**Product brief: six-axis industrial robot arm with panel gripper**

**Who and why**
- Panel-furniture plants sort cut boards from roller conveyors into racks by hand. The work is heavy and slow.
- We sell arms through cell builders, who also fit heavier tools of their own, so the arm must carry more than a board.

**What it must do**
- Carry 205 kg, gripper included, with its centre 300 mm ahead of the tool flange.
- Reach 2.80 m from the turning axis to the wrist centre.
- Bring the wrist 2.2 m out both at conveyor height (0.9 m) and at the top rack slots (2.5 m).
- Turn at least 300° about the vertical, and a quarter turn in 2 s fully loaded.
- Grip 18 mm boards by one edge: 450 to 2,400 mm long, up to 600 mm wide and 20 kg. Keep hold if the air fails.
- Return to a rack slot within 1 mm.

**Limits**
- Everything that stands on the floor: 2.3 t and 2.6 m square at most.
- Two shifts a day, 5 to 50 °C, wood dust and washing down: IP67.
- Mean power 2.8 kW.

**Must fit**
- Tool flange ISO 9409-1-160.
- A separate control cabinet with 400 V drives and 24 V; air at 6 bar.
- A concrete floor.

**Safety**
- Joints hold when power fails. One person at the arm can free any single joint.

**Volume, cost and maker**
- 2,000 a year. Works cost €32,000 at most, without the cabinet.
- We are a casting, machining and welding works. Our largest machine table is 1,250 mm square, and we cannot grind gear flanks.

**Design reasoning**

**What the load asks of the joints**

The load's centre lies 500 mm from the wrist centre: 200 to the flange plus 300. Axes 4 and 5 must each hold 205 × 9.81 × 0.5 = 1,006 N m. At full stretch, with estimated link masses, the shoulder sees:
- load: 205 kg at 2.97 m, 6.0 kN m
- wrist: 110 kg at 2.3 m, 2.5 kN m
- arm housing and tube: 250 kg at 1.43 m, 3.5 kN m
- lower arm: 130 kg at 0.64 m, 0.8 kN m

That makes 12.8 kN m. The elbow sees about 5.0 kN m at its worst tilt.

**Decisions**

1. **Raise the arm 780 mm.** The links are 1,280 and 1,205 mm from joint to joint, and the shoulder stands 320 mm forward and 780 mm up. Bolted to the floor, the wrist gets only 2.11 m out at 2.5 m height. On a 780 mm pedestal it gets 2.62 m there and 2.52 m at conveyor height.

2. **Balance the shoulder with springs.** Unaided, axis 2 needs a drive of almost twice the size. A counterweight giving 7.8 kN m at 0.8 m weighs about 1 t and breaks the mass limit. Three nested coil springs give 84 N/mm together. They pull 18.8 kN with the arm upright and 37.8 kN at 85°, where the lever is 207 mm: 7.8 kN m. At full stretch 5.0 kN m is left for the drive. Over the whole range I estimate 6.3 kN m at most. The smaller drive serves the cost aim.

3. **Buy cycloidal reducers for axes 1, 2, 3 and 6.** Their built-in bearings carry the next link from one side, so no second shoulder or elbow bearing is needed. Motors 1 and 3 are one type, and so are 4 and 5, which also serves cost. Continuous torque in N m, after gearing losses:

| Axis | Ratio | Motor gives | Reducer rating | Drive rating |
|---|---|---|---|---|
| 1 | 158 | 5,500 | 4,900 | 4,400 |
| 2 | 201 | 8,900 | 7,000 | 7,000 |
| 3 | 185 | 6,600 | 4,900 | 4,900 |
| 4 | 87 | 1,590 | own gears | 1,263 |
| 5 | 70.5 | 1,290 | own gears | 1,263 |
| 6 | 81 | 690 | 780 | 680 |

   Axis 1 may peak at 11,000 N m. With about 4,000 kg m² of inertia it reaches 100°/s in 0.64 s, and a quarter turn takes 1.5 s.

4. **Put motors 5 and 6 in the wrist.** Nested shafts through the forearm would keep that mass back, but they need bevel gears and would fill the cable bore. The forearm stays a hollow iron tube on two angular-contact bearings 352 mm apart. The load alone puts 2,011 × 1,822 / 352 = 10.4 kN on the front one.

5. **Set the wrist's backlash without grinding.** Axes 4 and 5 each have two spur stages, hobbed with 0.20 and 0.28 mm of backlash to allow for hardening and run-out. Each layshaft sits in two eccentric sleeves with 0.3 mm of throw. Moving it 0.3 mm closes 2 × 0.3 × tan 25° = 0.28 mm. The motor pinion is then picked by tooth thickness.

6. **Cast the lower arm to fit the table.** It is a cored ductile-iron box with 11 mm walls that thicken toward the hubs. A welded box would take long jig hours at 2,000 a year. Laid corner to corner, its hubs need 1,280 / √2 + 175 + 147 = 1,227 mm of the 1,250 mm table. Hubs 13 mm larger in radius would need 1,253. The cheeks for the balancer's eye stand out 43 mm further than the hub, so they overhang the table's edge by about 20 mm.

7. **Lead cables through the joints.** Gearbox 1 is hollow, and a tube of 80 mm bore guards the 39 mm bundle. A 1,400 mm loop in the base takes up ±170°, and another behind the elbow takes up ±300° of axis 4. The gripper's six hoses hang outside in a loop. Axis 6 turns ±360°, which would twist them, so a bought swivel carries air and signal across it.

8. **Grip with six clamps in three pairs.** One wide clamp could not take short boards. The inner pair spans 400 mm, so a 450 mm board fits. A 40 mm cylinder pulls with 630 N at 6 bar. Six of them on pads 66 mm deep resist 6 × 630 × 0.033 = 125 N m, against 59 N m from the heaviest board. Check valves keep the grip.

9. **Stop and release.** Axis 1 ends on a steel pin meant to bend before the cast lug breaks. It comes out to the front with two screws. At full speed and stretch the arm brings 0.5 × 4,000 × 1.75² = 6.1 kJ, which the pin, yielding at a bending moment of 5.4 kN m, could absorb only by bending 65°. A stronger stop with a damper must replace it before release, and the dampers of the other axes need the same sum. Axes 2, 3 and 5 land on polyurethane dampers 2° past their range. Every motor has a brake that holds without current, and six guarded buttons on the frame each lift one. In a power cut a 24 V battery in the cabinet feeds the buttons' line alone, so every brake holds until its button is pressed.

10. **Spread the pedestal's feet.** I estimate 37 kN m of tilting moment in an emergency stop. The weight resists 2.06 t × 9.81 × 0.98 m = 19.8 kN m, so 32 anchors M16 take the rest: 17.2 / 1.96 = 8.8 kN on the eight at the far side, or 1.1 kN each, where sound concrete gives over 10.

**How the pieces are made**

- Base, frame, arm links, balancer shell and brackets: sand-cast ductile iron, with milled seats. Cores give the oil rooms and cable ways.
- Elbow and wrist covers: cast aluminium A356, to save mass on the moving arm.
- Gears and layshafts: 16MnCr5, hobbed and case-hardened, with only the seats ground.
- Rod, journals, sleeves and tool disc: turned 42CrMo4.
- Lids and board cover: laser-cut steel. The balancer cap is spun.
- Button guard: moulded ABS with 1° of draft.
- Springs: coiled spring steel, hardened, peened and preset outside.
- Pedestal: 100 mm square tube, top rails of 150 × 100 mm tube, and plate, all in S235. Its four pads are faced in one plane with a portable mill after welding.
- Gripper beam and jaws: aluminium 6061.
- Bought: motors, reducers, bearings, seals, dampers, swivel, cylinders, valves, connectors and the release battery.

**Order of assembly**

1. Weld, face and anchor the pedestal.
2. Fit gearbox 1 and its centre wheel to the frame, then the base below. Bolt this to the pedestal and fit motor 1 and the stop pin.
3. Fit gearbox 2, the lower arm and motor 2.
4. Build the upper arm and wrist aside, set both layshafts, and hoist each on.
5. Close the balancer in a press. Hang it with two jack screws holding the piston, and take them out afterwards.
6. Add the swivel, gripper, harness, boards and covers. Fill the oil and set the zeros at the gauge holes.

**Service**

- Each gearbox has its own oil. The balancer's pivots have grease nipples.
- The plugs of motors 1 to 5 lie under screwed lids, and split glands let a cable be changed with its motor plug on. Those of motor 6 lie under the wrist's cable cover.

**Check against the brief**

- 205 kg at 300 mm: drive torque met by calculation. Axis 3 needs about 5.0 kN m at its worst tilt, and its motor can hold 42 N m × 185 × 0.85 = 6.6 kN m. The reducer's 4.9 is a rating for life in motion, not a limit at rest; peaks may reach 2.5 × 4.9 = 12.3. Its life in the heaviest work cycle and the motor's heating are to be tested. The tilting capacity of the bought reducers is to be confirmed.
- Reach 2.80 m: met. At the 85° limit of axis 2 the wrist centre stands 320 + 1,275 + 1,205 = 2,800 mm out. A forearm tube 6 mm shorter would spare the elbow about 20 N m, but give only 2.794 m.
- 2.2 m out at both heights: met, 2.52 m at the worse one.
- Turning range: met, 340°. Quarter turn: 1.5 s calculated, to be tested.
- Boards: met by calculation at rest. Grip in fast moves and on dusty faces is to be tested, and so is how long the check valves hold without air.
- Return within 1 mm: to be tested. Unground flanks leave an estimated one to three arc minutes of play in axes 4 and 5. Three would move the end of a 2,400 mm board by 1.05 mm, and with the wrist straight axis 6 adds its own play. Each slot must therefore be approached slowly and from one side, so that the same flanks bear every time.
- Mass: met, 2.06 t, partly estimated. Footprint: met, 2.36 m square.
- Machine table of 1,250 mm: the lower arm fits corner to corner, apart from its overhanging cheeks. Missed by the welded pedestal, 2.36 m over its feet, so its pads are faced with a portable mill.
- IP67: closed units are sealed for it, to be tested. The balancer's open 6 mm breather misses it and needs a watertight vent. The valve block, swivel and cylinders have no rating yet; their makers must give one. The connector box and cable ways miss it; they are open and drain. The sockets there are potted and the cables sheathed: will the buyer accept that? If not, sealed covers, glands and conduits for them have to be worked out.
- Two shifts, temperature and 2.8 kW: to be tested. The spring wire swings between an estimated 420 and 840 MPa, so its life depends on the peening and presetting, and has to be worked out before release.
- Tool flange: met, 11 M12 and a 12 mm pin hole on a 160 mm circle, round a 100 mm bore. Cabinet supplies and air: met, with 400 V motors, 24 V brakes and valves, and cylinders sized at 6 bar. Floor: met, by the anchors' sum.
- Holding: met. The brakes hold 70 × 201 = 14.1 kN m at axis 2 against 6.3, 60 × 185 = 11.1 at axis 3 against 5.0, and 24 × 70.5 = 1.69 at axis 5 against 1.01. Single release: met with power on, by a button for each brake. On the cabinet's own 24 V alone, nobody caught by the arm could be freed in a power cut, so a 24 V battery of 7 Ah with its charger is to be delivered with the arm and fitted in the cabinet; the model doesn't list it yet. The strongest brake draws 0.86 A, so half the charge keeps it open for 3.5 / 0.86 = 4 hours.
- Cost: not costed. The balancer, shared motors and unground gears serve it. Before release the parts must be priced against €32,000, and the machine hours for 2,000 a year added up.
- Still open: the wide gripper can meet the forearm when axis 5 is bent far, and a slip there could knock a board loose. With the gripper fitted, the controller must therefore limit axis 5 to ±90°; the model still allows ±130°. At 90° the gripper's beam stands 370 mm from axis 4, and the forearm beside it reaches 150 mm. To hold a board level 2.2 m out takes 67° at conveyor height and less at the top slots. The cell's program must still keep the gripper clear of the hanging hoses, and long boards clear of the elbow and lower arm.

The model that follows has no seals for the connector box and cable ways. The buyer's answer on IP67 holds up its release, and so do the stop of axis 1, the balancer's vent, the springs' life and the cost.

design.py (build123d, millimetres) builds the pieces and their assembly, and ends with product, the parts list, where each made piece names the folder of its shop programs. Its other words: bodies: what moves as one, the first standing still; joins: how the copies of a body hold; joints: a tree, each at 0 in the pose drawn; stops: copies that meet at the end of a range; loops: pins that close a linkage; couples: gears, screws, belts and cables; springs: their two ends; order: each copy with the way it comes from, and how far; show: about six seconds of the product at work; stands: false if it is held, hung or bolted down; mounted: what a wall, door or bench holds; yearly: how many are made in a year; spec: the ratings, loads, sizes and flows of such a product; drives: what moves each axis; tools: tool points with their payload; harnesses: wires and cables with their ends, holds and runs, cut to length; tolerances: datums, sizes and fits that matter, by piece. Part 1 of 6:

FILE: design.py
"""Six-axis industrial robot, 205 kg at 2.80 m, on a welded pedestal.

Each link has x to the right, y forward and z up when the lower arm is upright and the forearm level.
"""
import math
from functools import cache
from typing import NamedTuple

from build123d import *


def facing(normal, x_dir):
    return lambda x=0, y=0, z=0: Plane((x, y, z), x_dir=x_dir, z_dir=normal)


right, left = facing((1, 0, 0), (0, 1, 0)), facing((-1, 0, 0), (0, 1, 0))
front, rear = facing((0, 1, 0), (1, 0, 0)), facing((0, -1, 0), (1, 0, 0))
up, down = facing((0, 0, 1), (1, 0, 0)), facing((0, 0, -1), (1, 0, 0))


def on(plane, x=0, y=0, z=0, turn=0, flip=False):
    """A plane shifted in its own axes, turned about its normal, and perhaps turned over."""
    return Plane(plane.location * Pos(x, y, z) * Rot(0, 0, turn) * Rot(180 * flip, 0, 0))


def polar(radius, angle, about=(0, 0)):
    return about[0] + radius * math.cos(math.radians(angle)), about[1] + radius * math.sin(math.radians(angle))


def radial(face, radius, angle, z=0):
    """A plane that looks away from the axis of a face."""
    return Plane(on(face, z=z, turn=angle).location * right(radius).location)


def circle(diameter, count, start=0):
    return tuple(polar(diameter / 2, start + 360 * k / count) for k in range(count))


def corners(x, y, *radius):
    return tuple((i * x, j * y, *radius) for i, j in ((1, 1), (-1, 1), (-1, -1), (1, -1)))


def oblong(x0, x1, y0, y1, radius=0):
    return (x0, y0, radius), (x1, y0, radius), (x1, y1, radius), (x0, y1, radius)


# Metric screws: pitch, clearance hole, head, key, spot face
METRIC = {3: (0.5, 3.4, 5.5, 2.5, 7), 4: (0.7, 4.5, 7, 3, 9), 5: (0.8, 5.5, 8.5, 4, 11), 6: (1, 6.6, 10, 5, 11.5), 8: (1.25, 9, 13, 6, 16),
          10: (1.5, 11, 16, 8, 19), 12: (1.75, 13.5, 18, 10, 22), 16: (2, 17.5, 24, 14, 28), 24: (3, 28, 36, 19, 50)}


class Bolts(NamedTuple):
    """A screwed joint. The face holds the mouths of the tapped holes and looks toward the heads; grip is what the screws pass through."""
    face: Plane
    spots: tuple
    d: int
    length: int
    grip: float

    @property
    def pitch(self):
        return METRIC[self.d][0]

    @property
    def thread(self):
        return math.ceil(self.length - self.grip + 1.6 * self.pitch)

    @property
    def pilot(self):
        return self.thread + math.ceil(2 * self.pitch)


class Seat(NamedTuple):
    """A machined bore under a face: steps of (diameter, depth from the face)."""
    face: Plane
    steps: tuple


class Dowels(NamedTuple):
    """Pins ISO 2338 m6 that stand half their length out of a joint face."""
    face: Plane
    spots: tuple
    d: int
    length: int

    @property
    def depth(self):
        return self.length / 2 + 1

    @property
    def in_cover(self):
        return self._replace(face=down(), spots=tuple((x, -y) for x, y in self.spots))

    @property
    def slot(self):
        """The place of the second pin, with x on the line from the first."""
        (x0, y0), (x1, y1) = self.spots
        return on(self.face, x1, y1, turn=math.degrees(math.atan2(y1 - y0, x1 - x0)))


class Motor(NamedTuple):
    flats: int
    length: int
    spigot: int
    circle: int
    screw: int
    shaft: int
    shank: int
    nose: int
    rotor: int
    stack: int
    box: int
    outlet: int


class Reducer(NamedTuple):
    """Sizes along the axis count from the seat of the case's flange toward the output."""
    flange: int
    body: int
    carrier: int
    back: int
    thick: int
    front: int
    out: int
    race: int
    seal: int
    sun: int
    pilot: int
    bore: int = 0


class Damper(NamedTuple):
    """A round polyurethane buffer on a steel plate with a stud."""
    d: int
    height: int
    thread: int
    stud: int

    def hole(self, seat):
        return Bolts(seat, ((0, 0),), self.thread, self.stud, 0)


class Gland(NamedTuple):
    """A split cable gland; the holes of its insert are (x, y, diameter)."""
    thread: int
    insert: int
    holes: tuple


class Gear(NamedTuple):
    """Backlash is by how much each tooth is thinned."""
    module: float
    teeth: int
    shift: float
    z0: float
    z1: float
    pressure: int = 20
    backlash: float = 0.1

    @property
    def tip(self):
        return self.module * (self.teeth / 2 + 1 + self.shift)

    @property
    def root(self):
        return self.tip - 2.25 * self.module


LEAD_IN = 1
# Interference of large bearing rings, of dowels and the rings of small roller and needle bearings, of the lay wheels, and of thin rings from 80 up
TIGHT, SNUG, WHEEL_FIT, RING_FIT = 0.04, 0.014, 0.07, 0.096
SLIP, CLOCKING_PLAY = 0.03, 0.2  # by which a dowel's hole is larger in the piece that comes off; the second where a pilot centres that piece
KEY, KEY_SUNK, KEYWAY = (8, 7, 20), 4, 3.3  # parallel key DIN 6885 A: its depth in the shaft and in the hub

# ---------------------------------------------------------------- Axes
MOUNT = 780
SHOULDER = (320, 780)
LOWER_ARM, ELBOW_RISE, FOREARM, HAND = 1280, 200, 1188.5, 200
POSE = {1: 0, 2: -28, 3: 65, 4: 0, 5: -24, 6: 0}
RANGE = {1: (-170, 170), 2: (-65, 85), 3: (-180, 70), 4: (-300, 300), 5: (-130, 130), 6: (-360, 360)}
OVERRUN = 2  # so many degrees further on, axis 1 meets its stop pin and axes 2, 3 and 5 their dampers
BASE = Pos(0, 0, MOUNT)
FRAME = BASE * Rot(0, 0, POSE[1])
LOWER = FRAME * Pos(0, *SHOULDER) * Rot(-POSE[2], 0, 0)
UPPER = LOWER * Pos(0, 0, LOWER_ARM) * Rot(-POSE[3], 0, 0) * Pos(0, 0, ELBOW_RISE)
WRIST = UPPER * Rot(0, POSE[4], 0) * Pos(0, FOREARM, 0)
TUBE = WRIST * front(y=-FOREARM).location
TILT = WRIST * Rot(-POSE[5], 0, 0)
TOOL = TILT * on(front(y=HAND), turn=POSE[6]).location

# ---------------------------------------------------------------- Motors, reducers, gears and bearings: insides
ARM_MOTOR = Motor(150, 236, 130, 170, 10, 35, 22, 16, 96, 132, 40, 0)
SHOULDER_MOTOR = Motor(170, 248, 130, 190, 10, 35, 22, 16, 116, 152, 40, 0)
WRIST_MOTOR = Motor(116, 205, 95, 140, 8, 28, 16, 34, 70, 114, 36, 45)
HAND_MOTOR = Motor(92, 155, 70, 104, 6, 20, 12, 16, 58, 90, 0, 180)
MOTOR_FLANGE, MOTOR_SPIGOT, SHANK_END, MOTOR_LID = 12, 8, -20, 3
SHANK_FLAT, SHANK_PLAY = (2.5, 16), 0.02  # a pinion's shank slides into its motor's shaft: depth and length of its driving flat, and its play
SOCKET_FACE, SOCKET_PITCH, O_RING, LID_RING = -18, 18, 2.5, 2
LEAD_OUTLET, LEAD_BOSS = -140, (12, 12)  # the hand motor's three leads are potted in a low boss: where it stands, its half width and height
# Cables across: each axis's power, then resolver, brake, data link, brake supply and panel sensor; and the gripper's hoses
POWER_CABLE, RESOLVER_CABLE, BRAKE_CABLE, LINK_CABLE, RELEASE_CABLE, SENSOR_CABLE = {1: 13.9, 2: 13.9, 3: 11.9, 4: 8.5, 5: 8.5, 6: 5.6}, 5.4, 4.6, 5.8, 6.4, 4.3
AIR_HOSE = 6
GLAND_NECK, GLAND_HEIGHT, GLAND_PITCH = 9, 22, 1.5
# A motor's gland has a rubber insert with a hole for each cable: power, brake, resolver
ARM_GLAND, ELBOW_GLAND = (Gland(32, 25, ((0, 3.5, POWER_CABLE[axis]), (-4, -7, BRAKE_CABLE), (4, -7, RESOLVER_CABLE))) for axis in (1, 3))
WRIST_GLAND = Gland(25, 20, ((0, 3.5, POWER_CABLE[4]), (-3.5, -4, BRAKE_CABLE), (3.5, -4, RESOLVER_CABLE)))
MOTOR_GLANDS = {"Arm motor gland": (ARM_GLAND, (1, 2)), "Elbow motor gland": (ELBOW_GLAND, (3,)), "Wrist motor gland": (WRIST_GLAND, (4, 5))}
GLAND_THREAD = {ARM_MOTOR: ARM_GLAND.thread, SHOULDER_MOTOR: ARM_GLAND.thread, WRIST_MOTOR: WRIST_GLAND.thread}
# The board recess has a gland for the seven signal cables and one for the seven brake cables. Each insert has a hole in the middle and six on a circle of 15; drawn as one hole
BOX_GLAND, BRAKE_GLAND = Gland(32, 25, ((0, 0, 17.5),)), Gland(32, 25, ((0, 0, 16),))
GEARBOX = {1: Reducer(478, 400, 340, 10, 58, 84, 96, 16, 8, 128, 0, 96), 2: Reducer(395, 315, 270, 25, 30, 83, 90, 20, 10, 36, 100),
           3: Reducer(325, 262, 226, 55, 28, 40, 45, 16, 8, 32, 100), 6: Reducer(189, 156, 134, 14, 20, 42, 46, 13, 6, 22, 40)}
PILOT_HEIGHT, PLANET_GAP, PLANET_WIDTH = 6, 5, 7
SWING_PINION, CENTRE_WHEEL = Gear(2.5, 20, 0, 52, 86), Gear(2.5, 88, 0, 0, 30)
# The wrist's gears are hobbed with 0.2 and 0.28 of backlash, more than growth in the quench, run-out and the seats' errors can take together.
# Eccentric sleeves then bring each layshaft toward its wheel until the tightest tooth has 0.03, and the motor's pinion is picked by its tooth thickness.
WRIST_PINION, LAY_WHEEL = Gear(1.5, 13, 0.2, 36, 60, 25, 0.06), Gear(1.5, 147, -0.2, 0, 20, 25, 0.14)
LAY_PINION = Gear(3, 13, 0.2, 17, 65, 25, 0.08)
ROLL_WHEEL, BEND_WHEEL = Gear(3, 100, -0.2, 2, 46, 25, 0.2), Gear(3, 81, -0.2, 28, 72, 25, 0.2)
MOTOR_STEP = 12  # from the floor of a wrist gear room to its motor's flange
REDUCTION = {1: 36, 2: 201, 3: 185, 6: 81}
LAY_BEARING, WRIST_BEARING, CENTRE_BEARING = (20, 52, 15), (110, 150, 20), (110, 140, 16)
# A crossed roller bearing, preloaded in itself, locates axis 5. The roller bearing at the wheel floats, so the fork's cheeks hold no preload
SUPPORT_BEARING, SUPPORT_ROLLERS, SUPPORT_SEAL = (80, 165, 22), 124, (80, 100, 10)
TUBE_REAR_BEARING, TUBE_FRONT_BEARING = (150, 210, 28), (160, 220, 28)
EYE_BEARING, CRADLE_BEARING = (40, 80, 23), (50, 72, 22)
SHAFT_SEAL, TUBE_SEAL, DUST_SEAL = (110, 130, 8), (180, 220, 15), (50, 68, 8)
# The shim of axis 4 comes 1.5 thick, and is peeled until it is thicker than the measured gap by the bearings' preload
SHIM_GAP, PRELOAD = 1, 0.04
LAY_FLOAT = 0.3  # a layshaft floats between its bearings' ribs
LAY_RACE = (27.5, 31.2, 3)  # the inner ring of an NJ304: raceway, rib and the rib's width; the rib passes the teeth of the large wheel
# Both sleeves of a layshaft are pressed in at the angle found with a slip-fit pair; a drilled mark shows the thick side. Drawn in the middle of their throw
SLEEVE_D, SLEEVE_THROW, SLEEVE_MARK = 60, 0.3, (28.4, 1.5)


def housed(bearing, fit=TIGHT):
    return bearing[1] - fit


def lay_seat(face, toward, in_cover=False):
    """The seat of an eccentric sleeve, set off across the line of centres. A light-alloy cover widens more as it warms, so it grips more tightly."""
    return Seat(on(on(face, turn=toward + 90), SLEEVE_THROW, flip=in_cover), ((SLEEVE_D - TIGHT - SNUG * in_cover, LAY_BEARING[2] + LAY_FLOAT * in_cover), (44, 17)))


def clocking(face, radius, angle):
    return Dowels(face, (polar(radius, angle),), 8, 20)


def centres(a, b):
    return a.module * (a.teeth + b.teeth) / 2


def motor_bolts(motor, face):
    return Bolts(on(face, flip=True), circle(motor.circle, 4, 45), motor.screw, 20 if motor.screw < 8 else 25, MOTOR_FLANGE)


def draw_bolt(d, length, head):
    """The screw through a pinion that draws it into its motor's shaft; head is its seat's height over the motor's flange."""
    return Bolts(up(z=SHANK_END), ((0, 0),), d, length, head - SHANK_END)


DRAW_BOLTS = {1: draw_bolt(8, 120, SWING_PINION.z1), 2: draw_bolt(8, 150, 115), 3: draw_bolt(8, 110, 73), 4: draw_bolt(5, 90, WRIST_PINION.z1), 5: draw_bolt(5, 90, WRIST_PINION.z1),
              6: draw_bolt(4, 60, 29)}
SHAFT_THREAD = {ARM_MOTOR: DRAW_BOLTS[3], SHOULDER_MOTOR: DRAW_BOLTS[2], WRIST_MOTOR: DRAW_BOLTS[4], HAND_MOTOR: DRAW_BOLTS[6]}


def lid_bolts(motor):
    return Bolts(down(z=-motor.length), circle(motor.flats - 5, 4, 22.5), 5, 12, MOTOR_LID)


# Cable clamps: width, height, screw spacing; the cable runs along their y
TRUNK_CLAMP, LARGE_CLAMP, SMALL_CLAMP, CLAMP_LENGTH = (68, 48, 52), (62, 40, 46), (50, 30, 34), 24
TRUNK_BUNDLE, ARM_BUNDLE, WRIST_BUNDLE, HOSE_BUNDLE = 39, 33.5, 18, 20


def clamp_bolts(face, size):
    return Bolts(face, circle(size[2], 2), 6, round(size[1] + 10, -1), size[1])


PLUG_THREAD, PLUG_PITCH, PLUG_LENGTH, PLUG_TAPPED, PLUG_BOSS = 16, 1.5, 12, 16, 34
NIPPLE_HEAD, NIPPLE_THREAD, NIPPLE_STUD, GREASE_WAY, GREASE_DEPTH = 3, 6, 6, 3, 24
SYNC_HOLE, SYNC_BOSS = (6, 8), 20  # each axis has two reamed holes that a gauge with two pins enters only at its zero
DAMPER, WRIST_DAMPER = Damper(60, 20, 10, 16), Damper(30, 10, 8, 10)


def damper_seats(face, radius, angles, z):
    """The two flanks of a lug, so far back that the dampers' tops lie in the radial planes at these angles."""
    return tuple(Plane(on(face, z=z, turn=angle).location * flank(radius, side * DAMPER.height).location) for angle, flank, side in zip(angles, (rear, front), (1, -1)))


def damper_lug(inner, outer, angles):
    return tuple(polar(DAMPER.height, angles[k] + 90 - 180 * k, polar(radius, angles[k])) for radius, k in ((inner, 0), (outer, 0), (outer, 1), (inner, 1)))


# ---------------------------------------------------------------- Pedestal
POST, POST_WALL, POST_CORNER, RAIL_HEIGHT, PLATE, PAD = 100, 8, 12, 150, 20, 27
POST_AT, TOP_PLATE, OUTRIGGER, BRACE_FOOT = 390, 890, 980, 870
TOP_UNDERSIDE, BEAM_TOP = MOUNT - PAD - PLATE, PLATE + POST
POST_FACE = POST_AT + POST / 2
LEG_LENGTH, RAIL_LENGTH, STUB_LENGTH, BRACE_RISE = TOP_UNDERSIDE - BEAM_TOP, 2 * POST_AT - POST, OUTRIGGER - POST_FACE, BRACE_FOOT - POST_FACE
BRACE_BACK = BRACE_RISE * math.sqrt(2)
FOOT_PLATE, ANCHORS, ANCHOR_HOLE = 400, corners(140, 145), 18
JACK = Bolts(up(z=PLATE), ((130, 0),), 16, 50, 30)
GUSSET, GUSSET_THICK = ((0, 0), (130, 0), (130, 10), (10, 90), (0, 90)), 10
CORNER_WEB = ((0, 0), (180, 0), (180, 12), (12, 180), (0, 180))
PAD_CENTRE, PAD_SIDE = 280, 200  # the pads are faced in one plane and drilled after welding
# The valve block hangs on a pad at the rear left corner: half width, half height and depth of its manifold
VALVE_PAD, VALVE_PAD_THICK, MANIFOLD = rear(-347, -POST_FACE, 692), 10, (82, 37, 26)
VALVE_BOLTS = Bolts(VALVE_PAD.offset(VALVE_PAD_THICK), corners(73, 28), 6, 35, MANIFOLD[2])
VALVES, VALVE_PITCH, VALVE, VALVE_COIL, VALVE_DEPTH, VALVE_PORT = 6, 21, oblong(-9, 9, -32, 13, 2), oblong(-9, 9, 13, 37, 3), 27, -7
FITTING_THREAD, FITTING_STUD, FITTING_LENGTH, GALLERY = 7, 6, 18, (8, 13)  # the gallery has the supply at its right end and the silencer at its left

# ---------------------------------------------------------------- Base
BASE_TOP, BASE_SKIRT, BASE_REAR, LID_REAR, BOX_HALF, BOX_WALL, SHEET = 194, 12, -586, -627, 272, 13, 3
BASE_BODY = ((0, BASE_SKIRT), (341, BASE_SKIRT), (341, 28, 3), (334.5, 32), (332, 120, 16), (256, 158, 10), (252, BASE_TOP), (0, BASE_TOP))
BASE_ROOM = ((0, 0), (321, 0), (318, 110, 14), (232, 152, 14), (124, 152, 8), (105, 172, 8), (55, 172, 6), (55, 200), (0, 200))
BASE_RIB, BASE_RIBS = ((240, 110), (328, 110), (326, 138, 8), (288, 188, 8), (240, 188)), 24
FOOT, FOOT_TOP, SOLE = ((150, 250), (250, 150), (360, 180, 20), (360, 377, 24), (180, 377, 20)), 46, 6
FOOT_RIB = ((320, 40), (425, 40), (420, 58, 8), (345, 122, 20), (320, 122))
FOOT_HOLES, GUIDE_HOLE, TOOLING_HOLE = ((310, 230), (230, 310)), (322, 322), (275, 362)
FOOT_BOLTS = Bolts(up(), tuple(p for hole in FOOT_HOLES for p in corners(*hole)), 24, 100, FOOT_TOP - 2)
FOOT_WASHER, GUIDE_D, TOOLING_D = 4, 25, 8
GUIDE_HEAD, GUIDE_SHANK = 25, (12, 18)  # locating pins DIN 6321, one round and one flattened
BASE_BOX = ((-BOX_HALF, BASE_REAR), (BOX_HALF, BASE_REAR), (BOX_HALF, -410, 30), (110, -296), (-110, -296), (-BOX_HALF, -410, 30))
BOX_ROOM = ((-259, BASE_REAR + BOX_WALL, 12), (259, BASE_REAR + BOX_WALL, 12), (259, -417, 20), (155, -344, 20), (-155, -344, 20), (-259, -417, 20))
BOX_WINDOWS, WINDOW_Z = ((-250, -85), (-50, 80), (126, 246)), (42, 166)
BASE_LID = ((-BOX_HALF, LID_REAR, 8), (BOX_HALF, LID_REAR, 8), (BOX_HALF, -410, 30), (158, -329, 20), (62, -329, 4), (52, -353, 8),
            (-52, -353, 8), (-62, -329, 4), (-158, -329, 20), (-BOX_HALF, -410, 30))
BASE_LUG = ((-88, 180), (42, 180), (42, 198), (19, 203), (18, 255, 6), (-18, 255, 6), (-19, 203), (-88, 203))
LUG_REACH = (246, 325)  # the lug bears 9 kN m; the stop pin bends at 5.4 kN m, takes up the blow and is renewed
SYNC_POST, SYNC_POST_REACH = ((-86, 180), (-28, 180), (-30, 280, 4), (-84, 280, 4)), (309, LUG_REACH[1])
BASE_SYNC = (rear(-50, -SYNC_POST_REACH[1], 264),)
BASE_LID_BOLTS = Bolts(up(z=BASE_TOP), tuple((s * x, y) for s in (1, -1) for x, y in ((235, -579.5), (265.5, -440), (140, -337))), 6, 12, SHEET)
REAR_COVER, CONNECTOR_PLATE = (84, 84), (80, 84)
REAR_COVER_BOLTS = Bolts(rear(15, BASE_REAR, 104), corners(74, 72), 6, 12, SHEET)
SPARE_COVER_BOLTS = Bolts(rear(-169, BASE_REAR, 104), corners(82, 72), 6, 12, SHEET)
BOX_DRAINS, BOX_DRAIN, BOX_FLOOR = ((-230, -545), (230, -545)), 10, BASE_SKIRT + 10
CONNECTOR_BOLTS = Bolts(rear(186, BASE_REAR, 104), corners(62, 72), 6, 12, 5)
POWER_AT, POWER_CUTOUT, SIGNAL_AT, SIGNAL_HOLE = (-20, 0), (18, 56), (38, -30), 20  # a size 24B heavy-duty panel housing for six modules: holes 32 x 130
MODULE_PITCH, HOOD_OUTLET = 14.6, rear(0, -82, 56)
POWER_BOLTS = Bolts(on(CONNECTOR_BOLTS.face, *POWER_AT, CONNECTOR_BOLTS.grip), corners(16, 65), 4, 10, 5.6)
SIGNAL_BOLTS = Bolts(on(CONNECTOR_BOLTS.face, *SIGNAL_AT, CONNECTOR_BOLTS.grip), corners(9.9, 9.9), 3, 8, 3)  # flange of an M23 panel connector
CARRIER_1 = Bolts(down(z=188), circle(290, 12, 15), 16, 60, 34)
BASE_SEAT = Seat(up(z=BASE_TOP), ((GEARBOX[1].carrier, 6),))
# The oil of axis 1 drains through a port in the carrier and a gallery in the base
DRAIN_PORT, DRAIN_BORE, DRAIN_RING = up(0, 150, CARRIER_1.face.origin.Z), 10, (14, 2)
DRAIN_RECESS = (DRAIN_RING[0] + 2 * DRAIN_RING[1], 0.8 * DRAIN_RING[1])
BASE_PLUG, BASE_PLUG_DEPTH = front(0, 264, 174), 120
DRAIN_DROP = DRAIN_PORT.origin.Z - BASE_PLUG.origin.Z
BASE_CLAMP = up(0, -372, 52)
EARTH_SCREW = Bolts(up(205, -455, 36), ((0, 0),), 6, 12, 1)  # it clamps the earth wire's ring to a bare boss

# ---------------------------------------------------------------- Frame
FRAME_FOOT, DECK, DECK_PAD, FRAME_WALL = 284, 409, 415, 15
GEARBOX_1, GEARBOX_2 = down(z=FRAME_FOOT), right(45, *SHOULDER)
SWING_ANGLE = 228
SWING_AT = polar(centres(SWING_PINION, CENTRE_WHEEL), SWING_ANGLE)
MOTOR_1 = on(up(*SWING_AT, DECK_PAD), turn=SWING_ANGLE - 90, flip=True)
MOTOR_2 = on(right(-102, *SHOULDER), turn=180)
CENTRE_WHEEL_AT, CENTRE_BEARING_AT = 331, 364
CENTRE_BOLTS = Bolts(up(z=CENTRE_WHEEL_AT), circle(148, 8), 8, 30, 20)
TUB = ((235, 130, 75), (40, 262, 85), (-150, 262, 72), (-14, -20, 215), (0, -245, 78), (235, -235, 85))
TUB_ROWS = ((FRAME_FOOT, 0.02), (300, 0.06), (385, 0.94), (DECK, 1))  # height, share of the way from the round foot to the deck's outline
FLANK_RIBS = (((240, -65, 304), (274, 62, 342), (270, 185, 380)), ((-70, -258, 340), (-152, -195, 366), (-212, -90, 385)))  # they climb along the right flank and the left rear
COLUMN = ((400, -218, 75, 117, 335), (540, -184, 42, 120, 385), (640, -158, 38, 125, 478), (780, -120, 36, 160, 478), (870, -92, 30, 210, 430))
SHOULDER_DISC = ((0, -147), (108, -147), (111, -138, 4), (136, -120, 8), (160, -112, 10), (166, -46, 6), (205, -42, 8), (205, 0), (0, 0))
SHOULDER_ROOM = ((0, -118), (100, -118, 12), (140, -92, 12), (146, -20), (0, -20))
SHOULDER_LUG, SHOULDER_SYNC = (58, 88), 73  # directions of the dampers' tops on the upright arm, and of the holes for the gauge
SHOULDER_STOPS = ((SHOULDER_LUG[0] - RANGE[2][1] - OVERRUN, -1), (SHOULDER_LUG[1] - RANGE[2][0] + OVERRUN, 1))
# A stop block and its root: radius, degrees behind the face that is struck, corner radius
STOP_BLOCK, STOP_ROOT = ((213, 0, 2), (280, 0, 3), (261, 11, 8), (215, 22, 3)), ((170, -20, 0), (284, -1, 4), (262, 12, 8), (170, 42, 0))
CASE_1 = Bolts(GEARBOX_1, circle(440, 16, 11.25), 12, 80, GEARBOX[1].thick)
CASE_2 = Bolts(GEARBOX_2, circle(357, 24, 7.5), 16, 50, GEARBOX[2].thick)
STOP_RADIUS, STOP_SLOT, STOP_MOUTH = 280, (45, 66), 42  # the stop pin's slot is open to the front, so a bent pin comes out with two screws
CABLE_TUBE_D, CABLE_TUBE_SEAL = 92, (90, 110, 8)
FRAME_SEATS = {"gearbox 1": Seat(GEARBOX_1, ((GEARBOX[1].body + 0.15, 13),)), "gearbox 2": Seat(GEARBOX_2, ((GEARBOX[2].body, 28),)),
               "motor 1": Seat(on(MOTOR_1, flip=True), ((ARM_MOTOR.spigot, 28),)), "motor 2": Seat(on(MOTOR_2, flip=True), ((ARM_MOTOR.spigot, 31),)),
               "cable tube": Seat(up(z=DECK_PAD), ((CABLE_TUBE_D, 33),)), "stop pin": Seat(down(0, STOP_RADIUS, 296), (STOP_SLOT,)),
               "centre bearing": Seat(down(z=CENTRE_BEARING_AT), ((CENTRE_BEARING[1] + 0.02, CENTRE_BEARING[2] + LAY_FLOAT), (130, 19)))}
STOP_SCREWS = Bolts(front(0, STOP_RADIUS - 22, 333), ((0, 14), (0, -14)), 8, 50, 35)
TRUNNION = (194, -349, 638)
CRADLE_GAP, EAR, CRADLE_LEAN = 190, 30, 27
CRADLES = (on(right(*TRUNNION), z=CRADLE_GAP, turn=CRADLE_LEAN - 90), on(left(*TRUNNION), z=CRADLE_GAP, turn=90 - CRADLE_LEAN))
CRADLE_ARM = ((170, 305), (290, 335, 80), (400, 425, 60), (408, 500), (384, 500), (330, 425, 90), (250, 400), (170, 400))
# The outer ear stands on that arm. The inner one stands with its whole foot on the deck, and a web in the oil room ties it to the tub's wall and foot ring
CRADLE_EARS = (oblong(64, 205, -54, 54, 12), ((64, -54, 12), (300, -54), (230, 70), (195, 54, 60), (64, 54, 12)))
EAR_WEB, EAR_WEB_AT = ((-312, 400), (-240, 315), (-205, 315), (-140, 400)), right(TRUNNION[0] - CRADLE_GAP - (EAR - 4) / 2)
BRACKET_R, BRACKET_THICK, BRACKET_LENGTH = 57, 56, 190
BRACKET_BOLTS = Bolts(up(z=EAR), tuple((126 + x, y) for x, y in corners(31, 24)), 12, 45, 24)
BRACKET_DOWELS = Dowels(up(z=EAR), ((86, 0), (166, 0)), 16, 40)  # they take the 2800 N m that the springs put on a bracket
BRACKET_DOWEL_BORE = BRACKET_DOWELS.d + 2 * SLIP  # both carry load, so neither has a slot
BRACKET_SEAT = Seat(up(z=BRACKET_THICK), ((housed(CRADLE_BEARING, SNUG), 40), (DUST_SEAL[1], BRACKET_THICK + 1)))
BRACKET_NIPPLE = radial(up(), BRACKET_R + 1, 180, BRACKET_THICK - 40 + CRADLE_BEARING[2] / 2)  # it feeds the groove of the bearing's outer ring
RECESS, RECESS_HALF, RECESS_RIM = left(-225, 218, 488), (100, 80), 17
RECESS_BOLTS = Bolts(RECESS, (*corners(86, 71), (0, 72), (0, -72)), 6, 16, 4)
GASKET, GASKET_FITTED = 2, 1.6
# The closed box behind the board cover, in plan, and its wall
RECESS_FLOOR = -95
RECESS_ROOM = ((-205, 135), (-165, 135, 12), (-125, 172, 12), (RECESS_FLOOR, 172, 10), (RECESS_FLOOR, 301, 4), (-205, 301))
RECESS_WALL = ((-225, 125), (-160, 125), (-121, 162, 6), (RECESS_FLOOR + 12, 162, 20), (RECESS_FLOOR + 12, 311, 14), (-225, 318))
RECESS_ENTRIES = tuple(right(RECESS_FLOOR + 12, 210, z) for z in (514, 468))
FRAME_CLAMP, LOOP_CLAMP, BATTERY_CLAMP = up(0, 97, 480), on(right(302, 140, 515), turn=-38), on(left(RECESS_FLOOR - 8, 270, 464), turn=90)
FRAME_PLUGS = (up(130, -70, DECK_PAD), on(rear(-30, -300, 352)), up(-35, SHOULDER[0], 950))
SHOULDER_DRAIN, SHOULDER_DRAIN_DEPTH = left(-166, SHOULDER[0], SHOULDER[1] - 135), 140  # at the foot of the oil room of axis 2
FRAME_SYNC = (rear(BASE_SYNC[0].origin.X, -268, 314), radial(GEARBOX_2, 211, SHOULDER_SYNC, -19))

# ---------------------------------------------------------------- Lower arm
ARM_PARTING, ARM_WALL, HUB_FLOOR = 275, 11, 24
SHOULDER_FACE, ELBOW_FACE = 135, 245
SHOULDER_HUB, ELBOW_HUB = (175, 152), (147, 125)
HUB_FLARE = ((0.5, 45), (1.2, 70), (2, 95), (8, 260))  # a hub's room widens toward its mouth: by how much, at what height
HUB_SLOPES, HUB_EDGE = (10, 12), 10  # degrees at which each hub's rim falls toward the end of the arm, and the round of its edges
# Along the arm, rear and front edge, inner and outer face, rear and front end of the outer crown, where the bevels beside it begin, and how far each corner's blend reaches
ARM_ROWS = ((0, -SHOULDER_HUB[0], SHOULDER_HUB[0], 139, 319, 10 - SHOULDER_HUB[0], SHOULDER_HUB[0] - 10, 309, 16),
            (80, -164, 200, 139, 333, -146, 176, 314, 24), (170, -130, 231, 141, 348, -72, 185, 304, 60), (260, -103, 241, 148, 359, 0, 185, 294, 140),
            (356, -94, 236, 154, 365, 22, 180, 290, 260), (700, -117, 206, 169, 385, 4, 151, 294, 300), (860, -128, 193, 200, 394, -8, 137, 304, 240),
            (1050, -141, 173, 248, 398, -24, 121, 318, 110), (1160, -145, 160, 249, 378, -84, 128, 334, 40),
            (LOWER_ARM, -ELBOW_HUB[0], ELBOW_HUB[0], 249, 352, 10 - ELBOW_HUB[0], ELBOW_HUB[0] - 10, 342, 16))
ARM_STEP, HUB_WALL_RUN = 26, 130  # from section to section; over so long a run the wall swells to a hub's
# A hollow ridge grows out of the inner face and carries the lug of axis 3: along the arm, crest, its rear and front edge, the same at its root, blend
RIDGE_ROWS, RIDGE_ROOT = ((690, 184, -62, 30, -84, 130, 80), (860, 180, -76, 34, -100, 120, 70), (980, 180, -84, 33, -98, 70, 30), (1050, 181, -85, 32, -86, 33, 8)), 262
CARRIER_2 = Bolts(right(SHOULDER_FACE), circle(225, 21), 16, 50, HUB_FLOOR)
CARRIER_3 = Bolts(right(ELBOW_FACE, 0, LOWER_ARM), circle(192, 20, 9), 12, 45, HUB_FLOOR)
HUB_SEATS = tuple(Seat(on(bolts.face, flip=True), ((GEARBOX[axis].pilot, HUB_FLOOR),)) for bolts, axis in ((CARRIER_2, 2), (CARRIER_3, 3)))
ARM_DOWELS = tuple(clocking(seat.face, 68, -90) for seat in HUB_SEATS)
EYE_RADIUS, CHEEKS, EYE_GAP = 212, (140, 252), 56
EYE_ANGLE = math.degrees(math.atan2(TRUNNION[2] - SHOULDER[1], TRUNNION[1] - SHOULDER[0]))
EYE_AT = polar(EYE_RADIUS, EYE_ANGLE)
EYE_SLOTS = [((*EYE_AT, 62), (*polar(130, EYE_ANGLE + swing, EYE_AT), 35)) for swing in (-86, 105)]  # where the balancer's eye and rod swing
ELBOW_STOP_FACES, ELBOW_STOP_HEIGHT = (-5, 62), 42  # on the arm housing
ELBOW_LUG = (ELBOW_STOP_FACES[1] - RANGE[3][0] + OVERRUN, ELBOW_STOP_FACES[0] - RANGE[3][1] - OVERRUN + 360)
LUG_GUSSET, LUG_GUSSET_THICK = ((100, 270), (158, 270), (158, 338), (100, 280, 6)), 30  # it props the lug of axis 2 against the inner face
LUG_POCKET = ((-60, -290, 10), (8, -290, 10), (8, -245, 10), (-8, -196, 10), (-36, -196, 10), (-60, -240, 10))  # the lug of axis 3 is cored out from within to walls of 25
ARM_DAMPERS = (*damper_seats(right(), 246, SHOULDER_LUG, 98), *damper_seats(right(z=LOWER_ARM), 206, ELBOW_LUG, 211))
ARM_SYNC = (radial(right(), 279, SHOULDER_SYNC, 84), radial(CARRIER_3.face, 164, 180, 22))
ARM_CLAMPS = (left(342, 100, 290), left(380, 55, 1000))
ARM_CLAMP_BOLTS = tuple(Bolts(on(face, flip=True), circle(LARGE_CLAMP[2], 2), 6, 55, 12) for face in ARM_CLAMPS)
CLAMP_NUT = 5  # the screws pass the wall and the seat half, and pull on nuts in the cap half
ARM_BOSSES, ARM_BOSS_HOLE = (right(380, 50, 560), right(391, 110, 760)), (10, 24)
ARM_INNER_BOSSES = (left(152, -50, 510), left(155, -50, 590))
# Oval pads for a cable package's brackets, each long along its x
ARM_PADS = (*(on(right(x, y, z), turn=turn) for x, y, z, turn in ((364, 36, 256, 75), (362, 122, 230, 75), (402, 4, 1036, 100), (402, 90, 1051, 100), (402, 48, 1025, 10))), ARM_BOSSES[0])

# ---------------------------------------------------------------- Balancer: z along the rod from the trunnions
EYE_NOW = (LOWER * Pos(TRUNNION[0], *EYE_AT)).position - (FRAME * Pos(*TRUNNION)).position
EYE_REST = round(math.dist(TRUNNION[1:], SHOULDER)) - EYE_RADIUS
DRAWN_OUT = EYE_NOW.length - EYE_REST
BALANCER = Plane((FRAME * Pos(*TRUNNION)).position, x_dir=FRAME.x_axis.direction, z_dir=EYE_NOW).location
ROD = BALANCER * Pos(0, 0, DRAWN_OUT)
EYE = ROD * right(z=EYE_REST).location
SHELL_REAR, SPRING_SEAT, SHELL_FRONT, PISTON_FACE, ROD_END, ROD_D = -150, 332, 375, -125, 392, 60
# Wire, outside, active coils, free length. Together they pull 19 kN with the arm upright and 38 kN at 85 degrees, where 62, 65 and 70 are left between the coils: EN 13906-1 for cyclic duty.
# They are coiled from 51CrV4, the middle one left-hand, and ground flat at the ends. Oil hardening, peening and presetting follow out of house; the hand and these are not in the route
SPRINGS = {"Outer spring": (26, 308, 5, 695), "Middle spring": (21, 246, 6.5, 695), "Inner spring": (17, 194, 8.25, 695)}
# Each spring has a step of its own at both ends: the shell centres it outside, the piston inside
SPRING_UPRIGHT, SPRING_STEP, SPRING_PLAY = 470, 10, 1.5
SHELL_STEPS = tuple((outside / 2 + SPRING_PLAY, SPRING_SEAT + k * SPRING_STEP) for k, (_, outside, *_) in enumerate(SPRINGS.values()))
PISTON_STEPS = tuple((outside / 2 - wire - SPRING_PLAY, z - SPRING_UPRIGHT - PISTON_FACE) for (wire, outside, *_), (_, z) in zip(SPRINGS.values(), SHELL_STEPS))
SHELL_BODY = ((0, SHELL_REAR), (168, SHELL_REAR), (168, 347, 12), (108, 362, 6), (104, SHELL_FRONT), (0, SHELL_FRONT))
SHELL_ROOM = ((0, SHELL_REAR - 10), (159, SHELL_REAR - 10), (159, SPRING_SEAT - 2 * SPRING_STEP), *(p for r, z in SHELL_STEPS for p in ((r + 0.5, z - SPRING_STEP), (r, z))), (0, SHELL_STEPS[-1][1]))
LOBES, LOBE_PITCH, LOBE_SCREWS = (70, 190, 310), 20, 172  # the rear flange has three lobes with three screws each
SHELL_FLANGE = tuple(wheel for lobe in LOBES for wheel in ((*polar(LOBE_SCREWS, lobe - LOBE_PITCH), 14), (*polar(60, lobe), 126), (*polar(LOBE_SCREWS, lobe + LOBE_PITCH), 14), (0, 0, 170)))
THRUST_WASHER, TRUNNION_FLOAT = (50.1, 78, 2), 0.3
# Needles do not locate their inner ring, so it is pressed onto its trunnion (m5), with a stepped sleeve that stops on the trunnion's end
TRUNNION_D, TRUNNION_BOSS, TRUNNION_END, REAR_PLATE = CRADLE_BEARING[0] + 0.02, CRADLE_GAP - THRUST_WASHER[2] - TRUNNION_FLOAT, 230, 12
REAR_PLATE_BOLTS = Bolts(down(z=SHELL_REAR), tuple(polar(LOBE_SCREWS, lobe + k * LOBE_PITCH) for lobe in LOBES for k in (-1, 0, 1)), 10, 30, REAR_PLATE)
CAP_BOLTS = Bolts(down(z=SHELL_REAR - REAR_PLATE), circle(176, 4, LOBES[0]), 5, 12, SHEET)
CAP_D, CAP_HOLE, CAP_DOME, CAP_RISE, BREATHER = 196, 64, 190, 16, 6
PISTON_JACKS = Bolts(up(z=REAR_PLATE), circle(140, 2), 16, 100, 0)  # two screws here hold the piston against the springs while the balancer is hung or taken off
GUIDE_SEAT = Seat(up(z=SHELL_FRONT), ((100, 27),))
GUIDE_BOLTS = Bolts(up(z=SHELL_FRONT), circle(144, 6), 8, 25, 12)
# The bushes' E6 bore is drawn as it is once pressed in; the rod is ground under size, and runs with 0.06 of play over its chrome
BUSH, WIPER, ROD_GROUND, GUIDE_END = (ROD_D + 0.02, 70.07, 50), (ROD_D, 70, 7), ROD_D - 0.08, 165
GUIDE_TOP = SHELL_FRONT + GUIDE_BOLTS.grip
FRONT_BUSH = GUIDE_TOP - LEAD_IN - WIPER[2] - BUSH[2]
GUIDE = ((36, GUIDE_END), (45, GUIDE_END), (46, GUIDE_END + 1), (46, 344), (49.98, 348), (49.98, SHELL_FRONT), (84, SHELL_FRONT), (84, GUIDE_TOP - 1), (83, GUIDE_TOP), (36, GUIDE_TOP),
         (35, GUIDE_TOP - 1), (35, FRONT_BUSH), (32, FRONT_BUSH), (32, GUIDE_END + BUSH[2]), (35, GUIDE_END + BUSH[2]), (35, GUIDE_END + 1))
PISTON = ((0, -22), (153, -22), (153, PISTON_STEPS[0][1]), *(p for r, z in PISTON_STEPS for p in ((r, z), (r, z + SPRING_STEP - 1), (r - 1, z + SPRING_STEP))),
          (31, PISTON_STEPS[-1][1] + SPRING_STEP), (ROD_D / 2, PISTON_STEPS[-1][1] + SPRING_STEP - 1), (ROD_D / 2, 0), (0, 0))
PISTON_BOLTS = Bolts(down(z=PISTON_FACE), circle(34, 4, 45), 12, 45, 22)
SPRING_FITTED = SPRING_UPRIGHT - DRAWN_OUT
EYE_THREAD, EYE_PITCH, EYE_SHANK, EYE_RELIEF, EYE_R, EYE_WIDTH = 30, 2, 42, 7, 57, 50
EYE_SEAT = Seat(right(EYE_WIDTH / 2), ((housed(EYE_BEARING), (EYE_WIDTH + EYE_BEARING[2]) / 2), (DUST_SEAL[1], EYE_WIDTH + 1)))
EYE_NIPPLE = radial(right(), EYE_R + 1, -135)
EYE_SPACER = (EYE_GAP - EYE_BEARING[2]) / 2 - 0.1
EYE_BOLTS = Bolts(right(CHEEKS[1], *EYE_AT), circle(60, 3, EYE_ANGLE), 6, 16, 6)
EYE_LANDS = ((EYE_BOLTS.face, 78), (right(TRUNNION[0] - EYE_GAP / 2, *EYE_AT), 54), (left(TRUNNION[0] + EYE_GAP / 2, *EYE_AT), 54))  # under the shaft's flange and the two spacers

# ---------------------------------------------------------------- Arm housing: its origin lies on axis 4, above axis 3
CASE_FRONT, CASE_FLOOR, CASE_JOINT, HOUSING_NOSE = -126, -146, -202, 252
EGG = ((0, 6, 172), (-280, 35, 60), (-275, -90, 65), (-170, -125, 60), (70, -100, 92))
EGG_RIM, EGG_DEPTH = 24, 58
EGG_FACET = Plane(Pos(-290, -88, EGG_DEPTH) * Rot(0, 0, -12) * Rot(17, 0, 0))  # below a crease the cover falls away toward its rim
EGG_ROOM = ((0, 0, 158), *((x, y, r - EGG_RIM) for x, y, r in EGG[1:]))
ELBOW_JOINT = rear(y=CASE_JOINT)
ELBOW_BOLTS = Bolts(ELBOW_JOINT, ((0, 168), (92, 140), (150, 69), (157, -60), (128, -156), (10, -179), (-85, -177), (-180, -173), (-285, -143), (-329, -30), (-305, 77),
                                  (-200, 112), (-100, 143)), 8, 40, 26)
ELBOW_DOWELS = Dowels(ELBOW_JOINT, ((-150, 126), (-38, -177)), 8, 20)  # they line up the layshaft's two bearings
ROLL_ANGLES = (186, 207)
ROLL_LAY = polar(centres(ROLL_WHEEL, LAY_PINION), ROLL_ANGLES[0])
ROLL_MOTOR = polar(centres(LAY_WHEEL, WRIST_PINION), ROLL_ANGLES[1], ROLL_LAY)
BARREL = ((-135, 124, 136, 60), (140, 124, 136, 60), (200, 123, 124, 112), (HOUSING_NOSE, 122, 122, 119))  # along, half width, top, corner radius
BARREL_BOTTOM = -121
GEARBOX_3 = right(200, 0, -ELBOW_RISE)
MOTOR_3, MOTOR_4 = right(65, 0, -ELBOW_RISE), on(rear(y=CASE_FLOOR - MOTOR_STEP), *ROLL_MOTOR)
ELBOW_DRUM = ((0, -129), (104, -129, 8), (165, -88, 14), (165, 0), (0, 0))
ELBOW_ROOM = ((0, -108), (90, -108, 10), (121, -84, 10), (123, -50), (0, -50))
ELBOW_STOP = ((240, ELBOW_STOP_FACES[0], 3), (240, 10, 20), (200, 30, 40), (240, 51, 10), (240, ELBOW_STOP_FACES[1], 3))  # its outer edge: radius, direction, corner radius
CASE_3 = Bolts(GEARBOX_3, circle(296, 24, 7.5), 12, 45, GEARBOX[3].thick)
TUBE_SHOULDER, TUBE_COLLAR = -148, 233
HOUSING_SEATS = {"gearbox 3": Seat(GEARBOX_3, ((GEARBOX[3].body, 58),)), "motor 3": Seat(on(MOTOR_3, flip=True), ((ARM_MOTOR.spigot, 29),)),
                 "motor 4": Seat(on(MOTOR_4, flip=True), ((WRIST_MOTOR.spigot, 26),)), "front bearing": Seat(front(y=HOUSING_NOSE), ((housed(TUBE_FRONT_BEARING), 47),)),
                 "rear bearing": Seat(rear(y=CASE_FLOOR), ((housed(TUBE_REAR_BEARING), 26 + SHIM_GAP),)), "layshaft": lay_seat(on(rear(y=CASE_FLOOR), *ROLL_LAY), ROLL_ANGLES[0])}
TOP_CLAMP, REAR_CLAMP, HOSE_CLAMP = on(up(50, 212, 130), turn=90), down(-190, -172, -192), on(left(-136, 216), turn=-30)
TOP_PADS = Bolts(up(0, 0, 146), corners(62, 95), 12, 12, 0)
HOUSING_PLUGS = (down(128, 0, -ELBOW_RISE - 170), front(126, 170, -ELBOW_RISE))
HOUSING_SYNC = (radial(GEARBOX_3, 170, 180, -40), right(127, HOUSING_NOSE - 16, 0))
ELBOW_FUNNEL = ((57.5, 18), (70, 18), (72, 68, 2), (79, 68, 2), (80, 56), (88, 56), (85, 76, 6), (70, 76, 6), (53, 56, 12), (52, 42), (56.5, 42))
ELBOW_COVER_SEATS = (lay_seat(up(*ROLL_LAY, 16), ROLL_ANGLES[0], in_cover=True), Seat(down(z=18), ((SHAFT_SEAL[1], 10),)))
ELBOW_COVER_PLUGS = (up(55, -128, EGG_DEPTH + 4), up(-268, 38, EGG_DEPTH + 4))

# ---------------------------------------------------------------- Forearm tube: z along axis 4
TUBE_TAIL, TUBE_END, TUBE_PILOT, TUBE_FLANGE, TUBE_NECK = -240, 678.5, 170, 32, 97
REAR_JOURNAL, FRONT_JOURNAL = (TUBE_REAR_BEARING[0] + TIGHT) / 2, (TUBE_FRONT_BEARING[0] + TIGHT) / 2
TUBE_BODY = ((0, TUBE_TAIL), (54, TUBE_TAIL), (55, TUBE_TAIL + 1), (55, TUBE_SHOULDER), (74, TUBE_SHOULDER), (REAR_JOURNAL, TUBE_SHOULDER + 1), (REAR_JOURNAL, -118), (72, -112),
             (72, 185), (FRONT_JOURNAL, 203), (FRONT_JOURNAL, TUBE_COLLAR), (89, TUBE_COLLAR), (90, TUBE_COLLAR + 1), (90, 256), (99, 257, 3),
             (96, 503), (98, 505), (98, 528), (95, 530), (94, 626), (TUBE_NECK, 633), (TUBE_NECK, TUBE_END - TUBE_FLANGE),
             (120, TUBE_END - TUBE_FLANGE, 2), (120, TUBE_END), (0, TUBE_END))
TUBE_ROOM = ((0, TUBE_TAIL - 10), (47, TUBE_TAIL - 10), (47, -118, 20), (61, -90, 20), (61, 235, 30), (87, 285, 30), (83, 610, 20), (78, 630), (78, TUBE_END + 10), (0, TUBE_END + 10))
TUBE_WINDOW = ((0, 316, 14), (44, 364, 24), (44, 466, 24), (0, 492, 40), (-44, 466, 24), (-44, 364, 24))
TUBE_RIM, TUBE_RIM_D = ((0, 298, 26), (56, 359, 36), (56, 473, 36), (0, 506, 52), (-56, 473, 36), (-56, 359, 36)), 204
TUBE_SEAT = Seat(up(z=TUBE_END), ((TUBE_PILOT, 8),))
ROLL_BOLTS = Bolts(down(z=TUBE_SHOULDER), circle(130, 16), 8, 30, 16)

ROLL_DOWEL, TUBE_SYNC = clocking(ROLL_BOLTS.face, 65, 180 / len(ROLL_BOLTS.spots)), (right(104, 0, 272),)

# ---------------------------------------------------------------- Wrist: its origin is the wrist centre
WRIST_REAR, TILT_HALF, FORK_GAP, FORK_FLOOR, FORK_HALF, THROAT, FORK_WALL = TUBE_END - FOREARM, 82, 98, 106, 140, -148, 8
PIVOT_FACE, MOTOR_FLOOR = 114, 126
PIVOT_BOSS = ((0, 85), (76, 85), (85, FORK_GAP + 1), (89, FORK_GAP + 1), (88, PIVOT_FACE), (0, PIVOT_FACE))
LAY_BOSS, SUPPORT_BOSS = ((0, -23), (37, -23, 4), (39, 0), (0, 0)), 186
SCALLOP = ((80, 76), (97.5, 85), (97.5, 132), (108, 142), (108, 280))  # room for gearbox 6, the torque stay and the tool flange at the ends of axis 5
WRIST_ROWS = ((WRIST_REAR, 121, 121, 119), (-462, 121, 121, 119), (-390, 128, 122, 85), (-270, 132, 123, 50), (-130, 132, 128, 40))  # along, half width, half height, corner radius
FORK_ROOM = ((WRIST_REAR - 10, 76, 76, 74), (-500, 77, 77, 75), (-494, 94, 94, 92), (-480, 95, 95, 93), (-462, 113, 113, 111),
             *((y, x - FORK_WALL, z - FORK_WALL, r - FORK_WALL) for y, x, z, r in WRIST_ROWS[2:4]), (THROAT - FORK_WALL, 124, 119, 34))
CHEEK, CHEEK_RIM = ((0, 0, 145), (-260, 6, 120), (-365, 0, 100), (-260, -6, 120)), 11
BEND_LAY = (-centres(BEND_WHEEL, LAY_PINION), 0)
BEND_MOTOR = (BEND_LAY[0] - centres(LAY_WHEEL, WRIST_PINION), 0)
MOTOR_5 = on(right(FORK_FLOOR + MOTOR_STEP, *BEND_MOTOR), turn=135)
WRIST_BOLTS = Bolts(rear(y=WRIST_REAR), circle(216, 12, 15), 12, 50, TUBE_FLANGE)
WRIST_DOWEL = clocking(WRIST_BOLTS.face, 108, 90)
COVER_SPOTS = (*(polar(137.5, a) for a in (-75, -25, 25, 75)), *((y, s * z) for s in (1, -1) for y, z in ((-75, 132), (-255, 119), (-385, 88))), (-457, 0))
GEAR_COVER_BOLTS, CABLE_COVER_BOLTS = Bolts(right(FORK_HALF), COVER_SPOTS, 6, 20, 10), Bolts(left(-FORK_HALF), COVER_SPOTS, 6, 20, 10)
GEAR_COVER_DOWELS = Dowels(GEAR_COVER_BOLTS.face, ((-210, 120), (-210, -120)), 8, 20)
PIVOT_STEPS = ((housed(WRIST_BEARING), 18), (SHAFT_SEAL[1], 30))
SUPPORT_STEPS = ((SUPPORT_BEARING[1] + 0.02, PIVOT_FACE - FORK_FLOOR), (134, 10), (SUPPORT_SEAL[1], 30))
FORK_SEATS = {"drive side": Seat(right(PIVOT_FACE), PIVOT_STEPS), "cable side": Seat(left(-PIVOT_FACE), SUPPORT_STEPS),
              "layshaft": lay_seat(right(FORK_FLOOR, *BEND_LAY), 180), "motor 5": Seat(on(MOTOR_5, flip=True), ((WRIST_MOTOR.spigot, 26),))}
GEAR_COVER_DEPTH, CABLE_COVER_DEPTH = 44, 34
GEAR_COVER_SEAT = lay_seat(up(*BEND_LAY, GEAR_COVER_DEPTH - 6), 180, in_cover=True)
GEAR_COVER_PLUGS = (up(-40, -100, GEAR_COVER_DEPTH + 3), up(-205, 28, GEAR_COVER_DEPTH + 9))
WRIST_CLAMP, COVER_PAD = on(left(15, -425, 0), turn=90), 12
COVER_CLAMP = on(up(-60, 0, CABLE_COVER_DEPTH + COVER_PAD), turn=-90)  # it holds the gripper's hoses between axes 4 and 5
SHIELD_BOLTS = Bolts(left(-PIVOT_FACE), ((-160, 32), (-160, -32)), 5, 12, 2)
SHIELD, SHIELD_TIES = oblong(-325, -106, -48, 48, 10), (-305, -118)  # the plugs of motor 6 lie on it between two ties
GEARBOX_6, MOTOR_6, TILT_REAR = front(y=118), front(y=72), -88
TILT_ROWS = ((TILT_REAR, 64, 62, 30), (45, 66, 64, 36), (74, 76, 76, 62), (90, 94, 94, 92.5), (118, 94, 94, 92.5))
TILT_EARS = corners(79, 82, 1)
TILT_DAMPERS = tuple(face(x, 102, side * TILT_EARS[0][1]) for face, side in ((up, 1), (down, -1)) for x in (-63, 63))
NOSE_ANGLE = RANGE[5][1] + OVERRUN
NOSE_TIP = (-(TILT_EARS[0][1] + WRIST_DAMPER.height) / math.sin(math.radians(NOSE_ANGLE)), 0)
THROAT_NOSE = ((*NOSE_TIP, 4), polar(44, NOSE_ANGLE, NOSE_TIP), polar(44, -NOSE_ANGLE, NOSE_TIP))  # the dampers of axis 5 land flat on its two faces
BEND_BOLTS = Bolts(right(TILT_HALF), circle(86, 12)[1:], 12, 65, 46)
# No press reaches the housing between the cheeks, so this dowel slides in and lies caught between the floors of its two holes
BEND_DOWEL, BEND_DOWEL_DEPTH = clocking(BEND_BOLTS.face, 43, 0), 10.2
WHEEL_PILOT, JOURNAL_PILOT, JOURNAL_BORE, JOURNAL_FLANGE = 60, 46, 38, 12
SUPPORT_LENGTH = FORK_FLOOR + SUPPORT_BEARING[2] - TILT_HALF
JOURNAL_BOLTS = Bolts(left(-TILT_HALF), circle(63, 6, 30), 8, 60, 49)
OUTER_RING_BOLTS = Bolts(left(-FORK_FLOOR), circle(148, 10), 5, 25, 16.5)
INNER_RING_BOLTS = Bolts(left(-TILT_HALF - SUPPORT_LENGTH), circle(97, 10), 5, 16, 6)
LEAD_CHANNEL, LEAD_RIB = oblong(-59.5, -45, -17, 17, 3), oblong(-68, -55, -25, 25, 4)  # the leads of motor 6 lie in it while the motor slides in
TILT_SEATS = {"gearbox 6": Seat(GEARBOX_6, ((GEARBOX[6].body, 27), (HAND_MOTOR.spigot, 50))), "wheel": Seat(BEND_BOLTS.face, ((WHEEL_PILOT, 6),)),
              "journal": Seat(JOURNAL_BOLTS.face, ((JOURNAL_PILOT, 6),))}
RING_LEAD_IN = (30, 2)  # degrees and length of the cone that leads the O-ring of motor 6 into its seat
TILT_PLUGS, TILT_PLUG_SEAT = (up(0, 99.5, 91), down(0, 99.5, -91)), 24  # oil of gearbox 6
FORK_SYNC, TILT_SYNC = (up(-119, 0, 149),), (up(0, 0, 68),)
TILT_LID_BOLTS = Bolts(rear(y=TILT_REAR), corners(49, 48), 5, 12, SHEET)
CASE_6 = Bolts(GEARBOX_6, circle(172, 16, 11.25), 8, 35, GEARBOX[6].thick)
# Tool flange to ISO 9409-1-160-11-M12: centring bore 100 H7, pin hole 12 H7 pointing up
CARRIER_6 = Bolts(up(z=-36), circle(76, 8), 10, 30, 16)
TOOL_DOWEL, TOOL_SYNC = clocking(on(CARRIER_6.face, flip=True), 57, 90), (rear(0, -100, -10),)
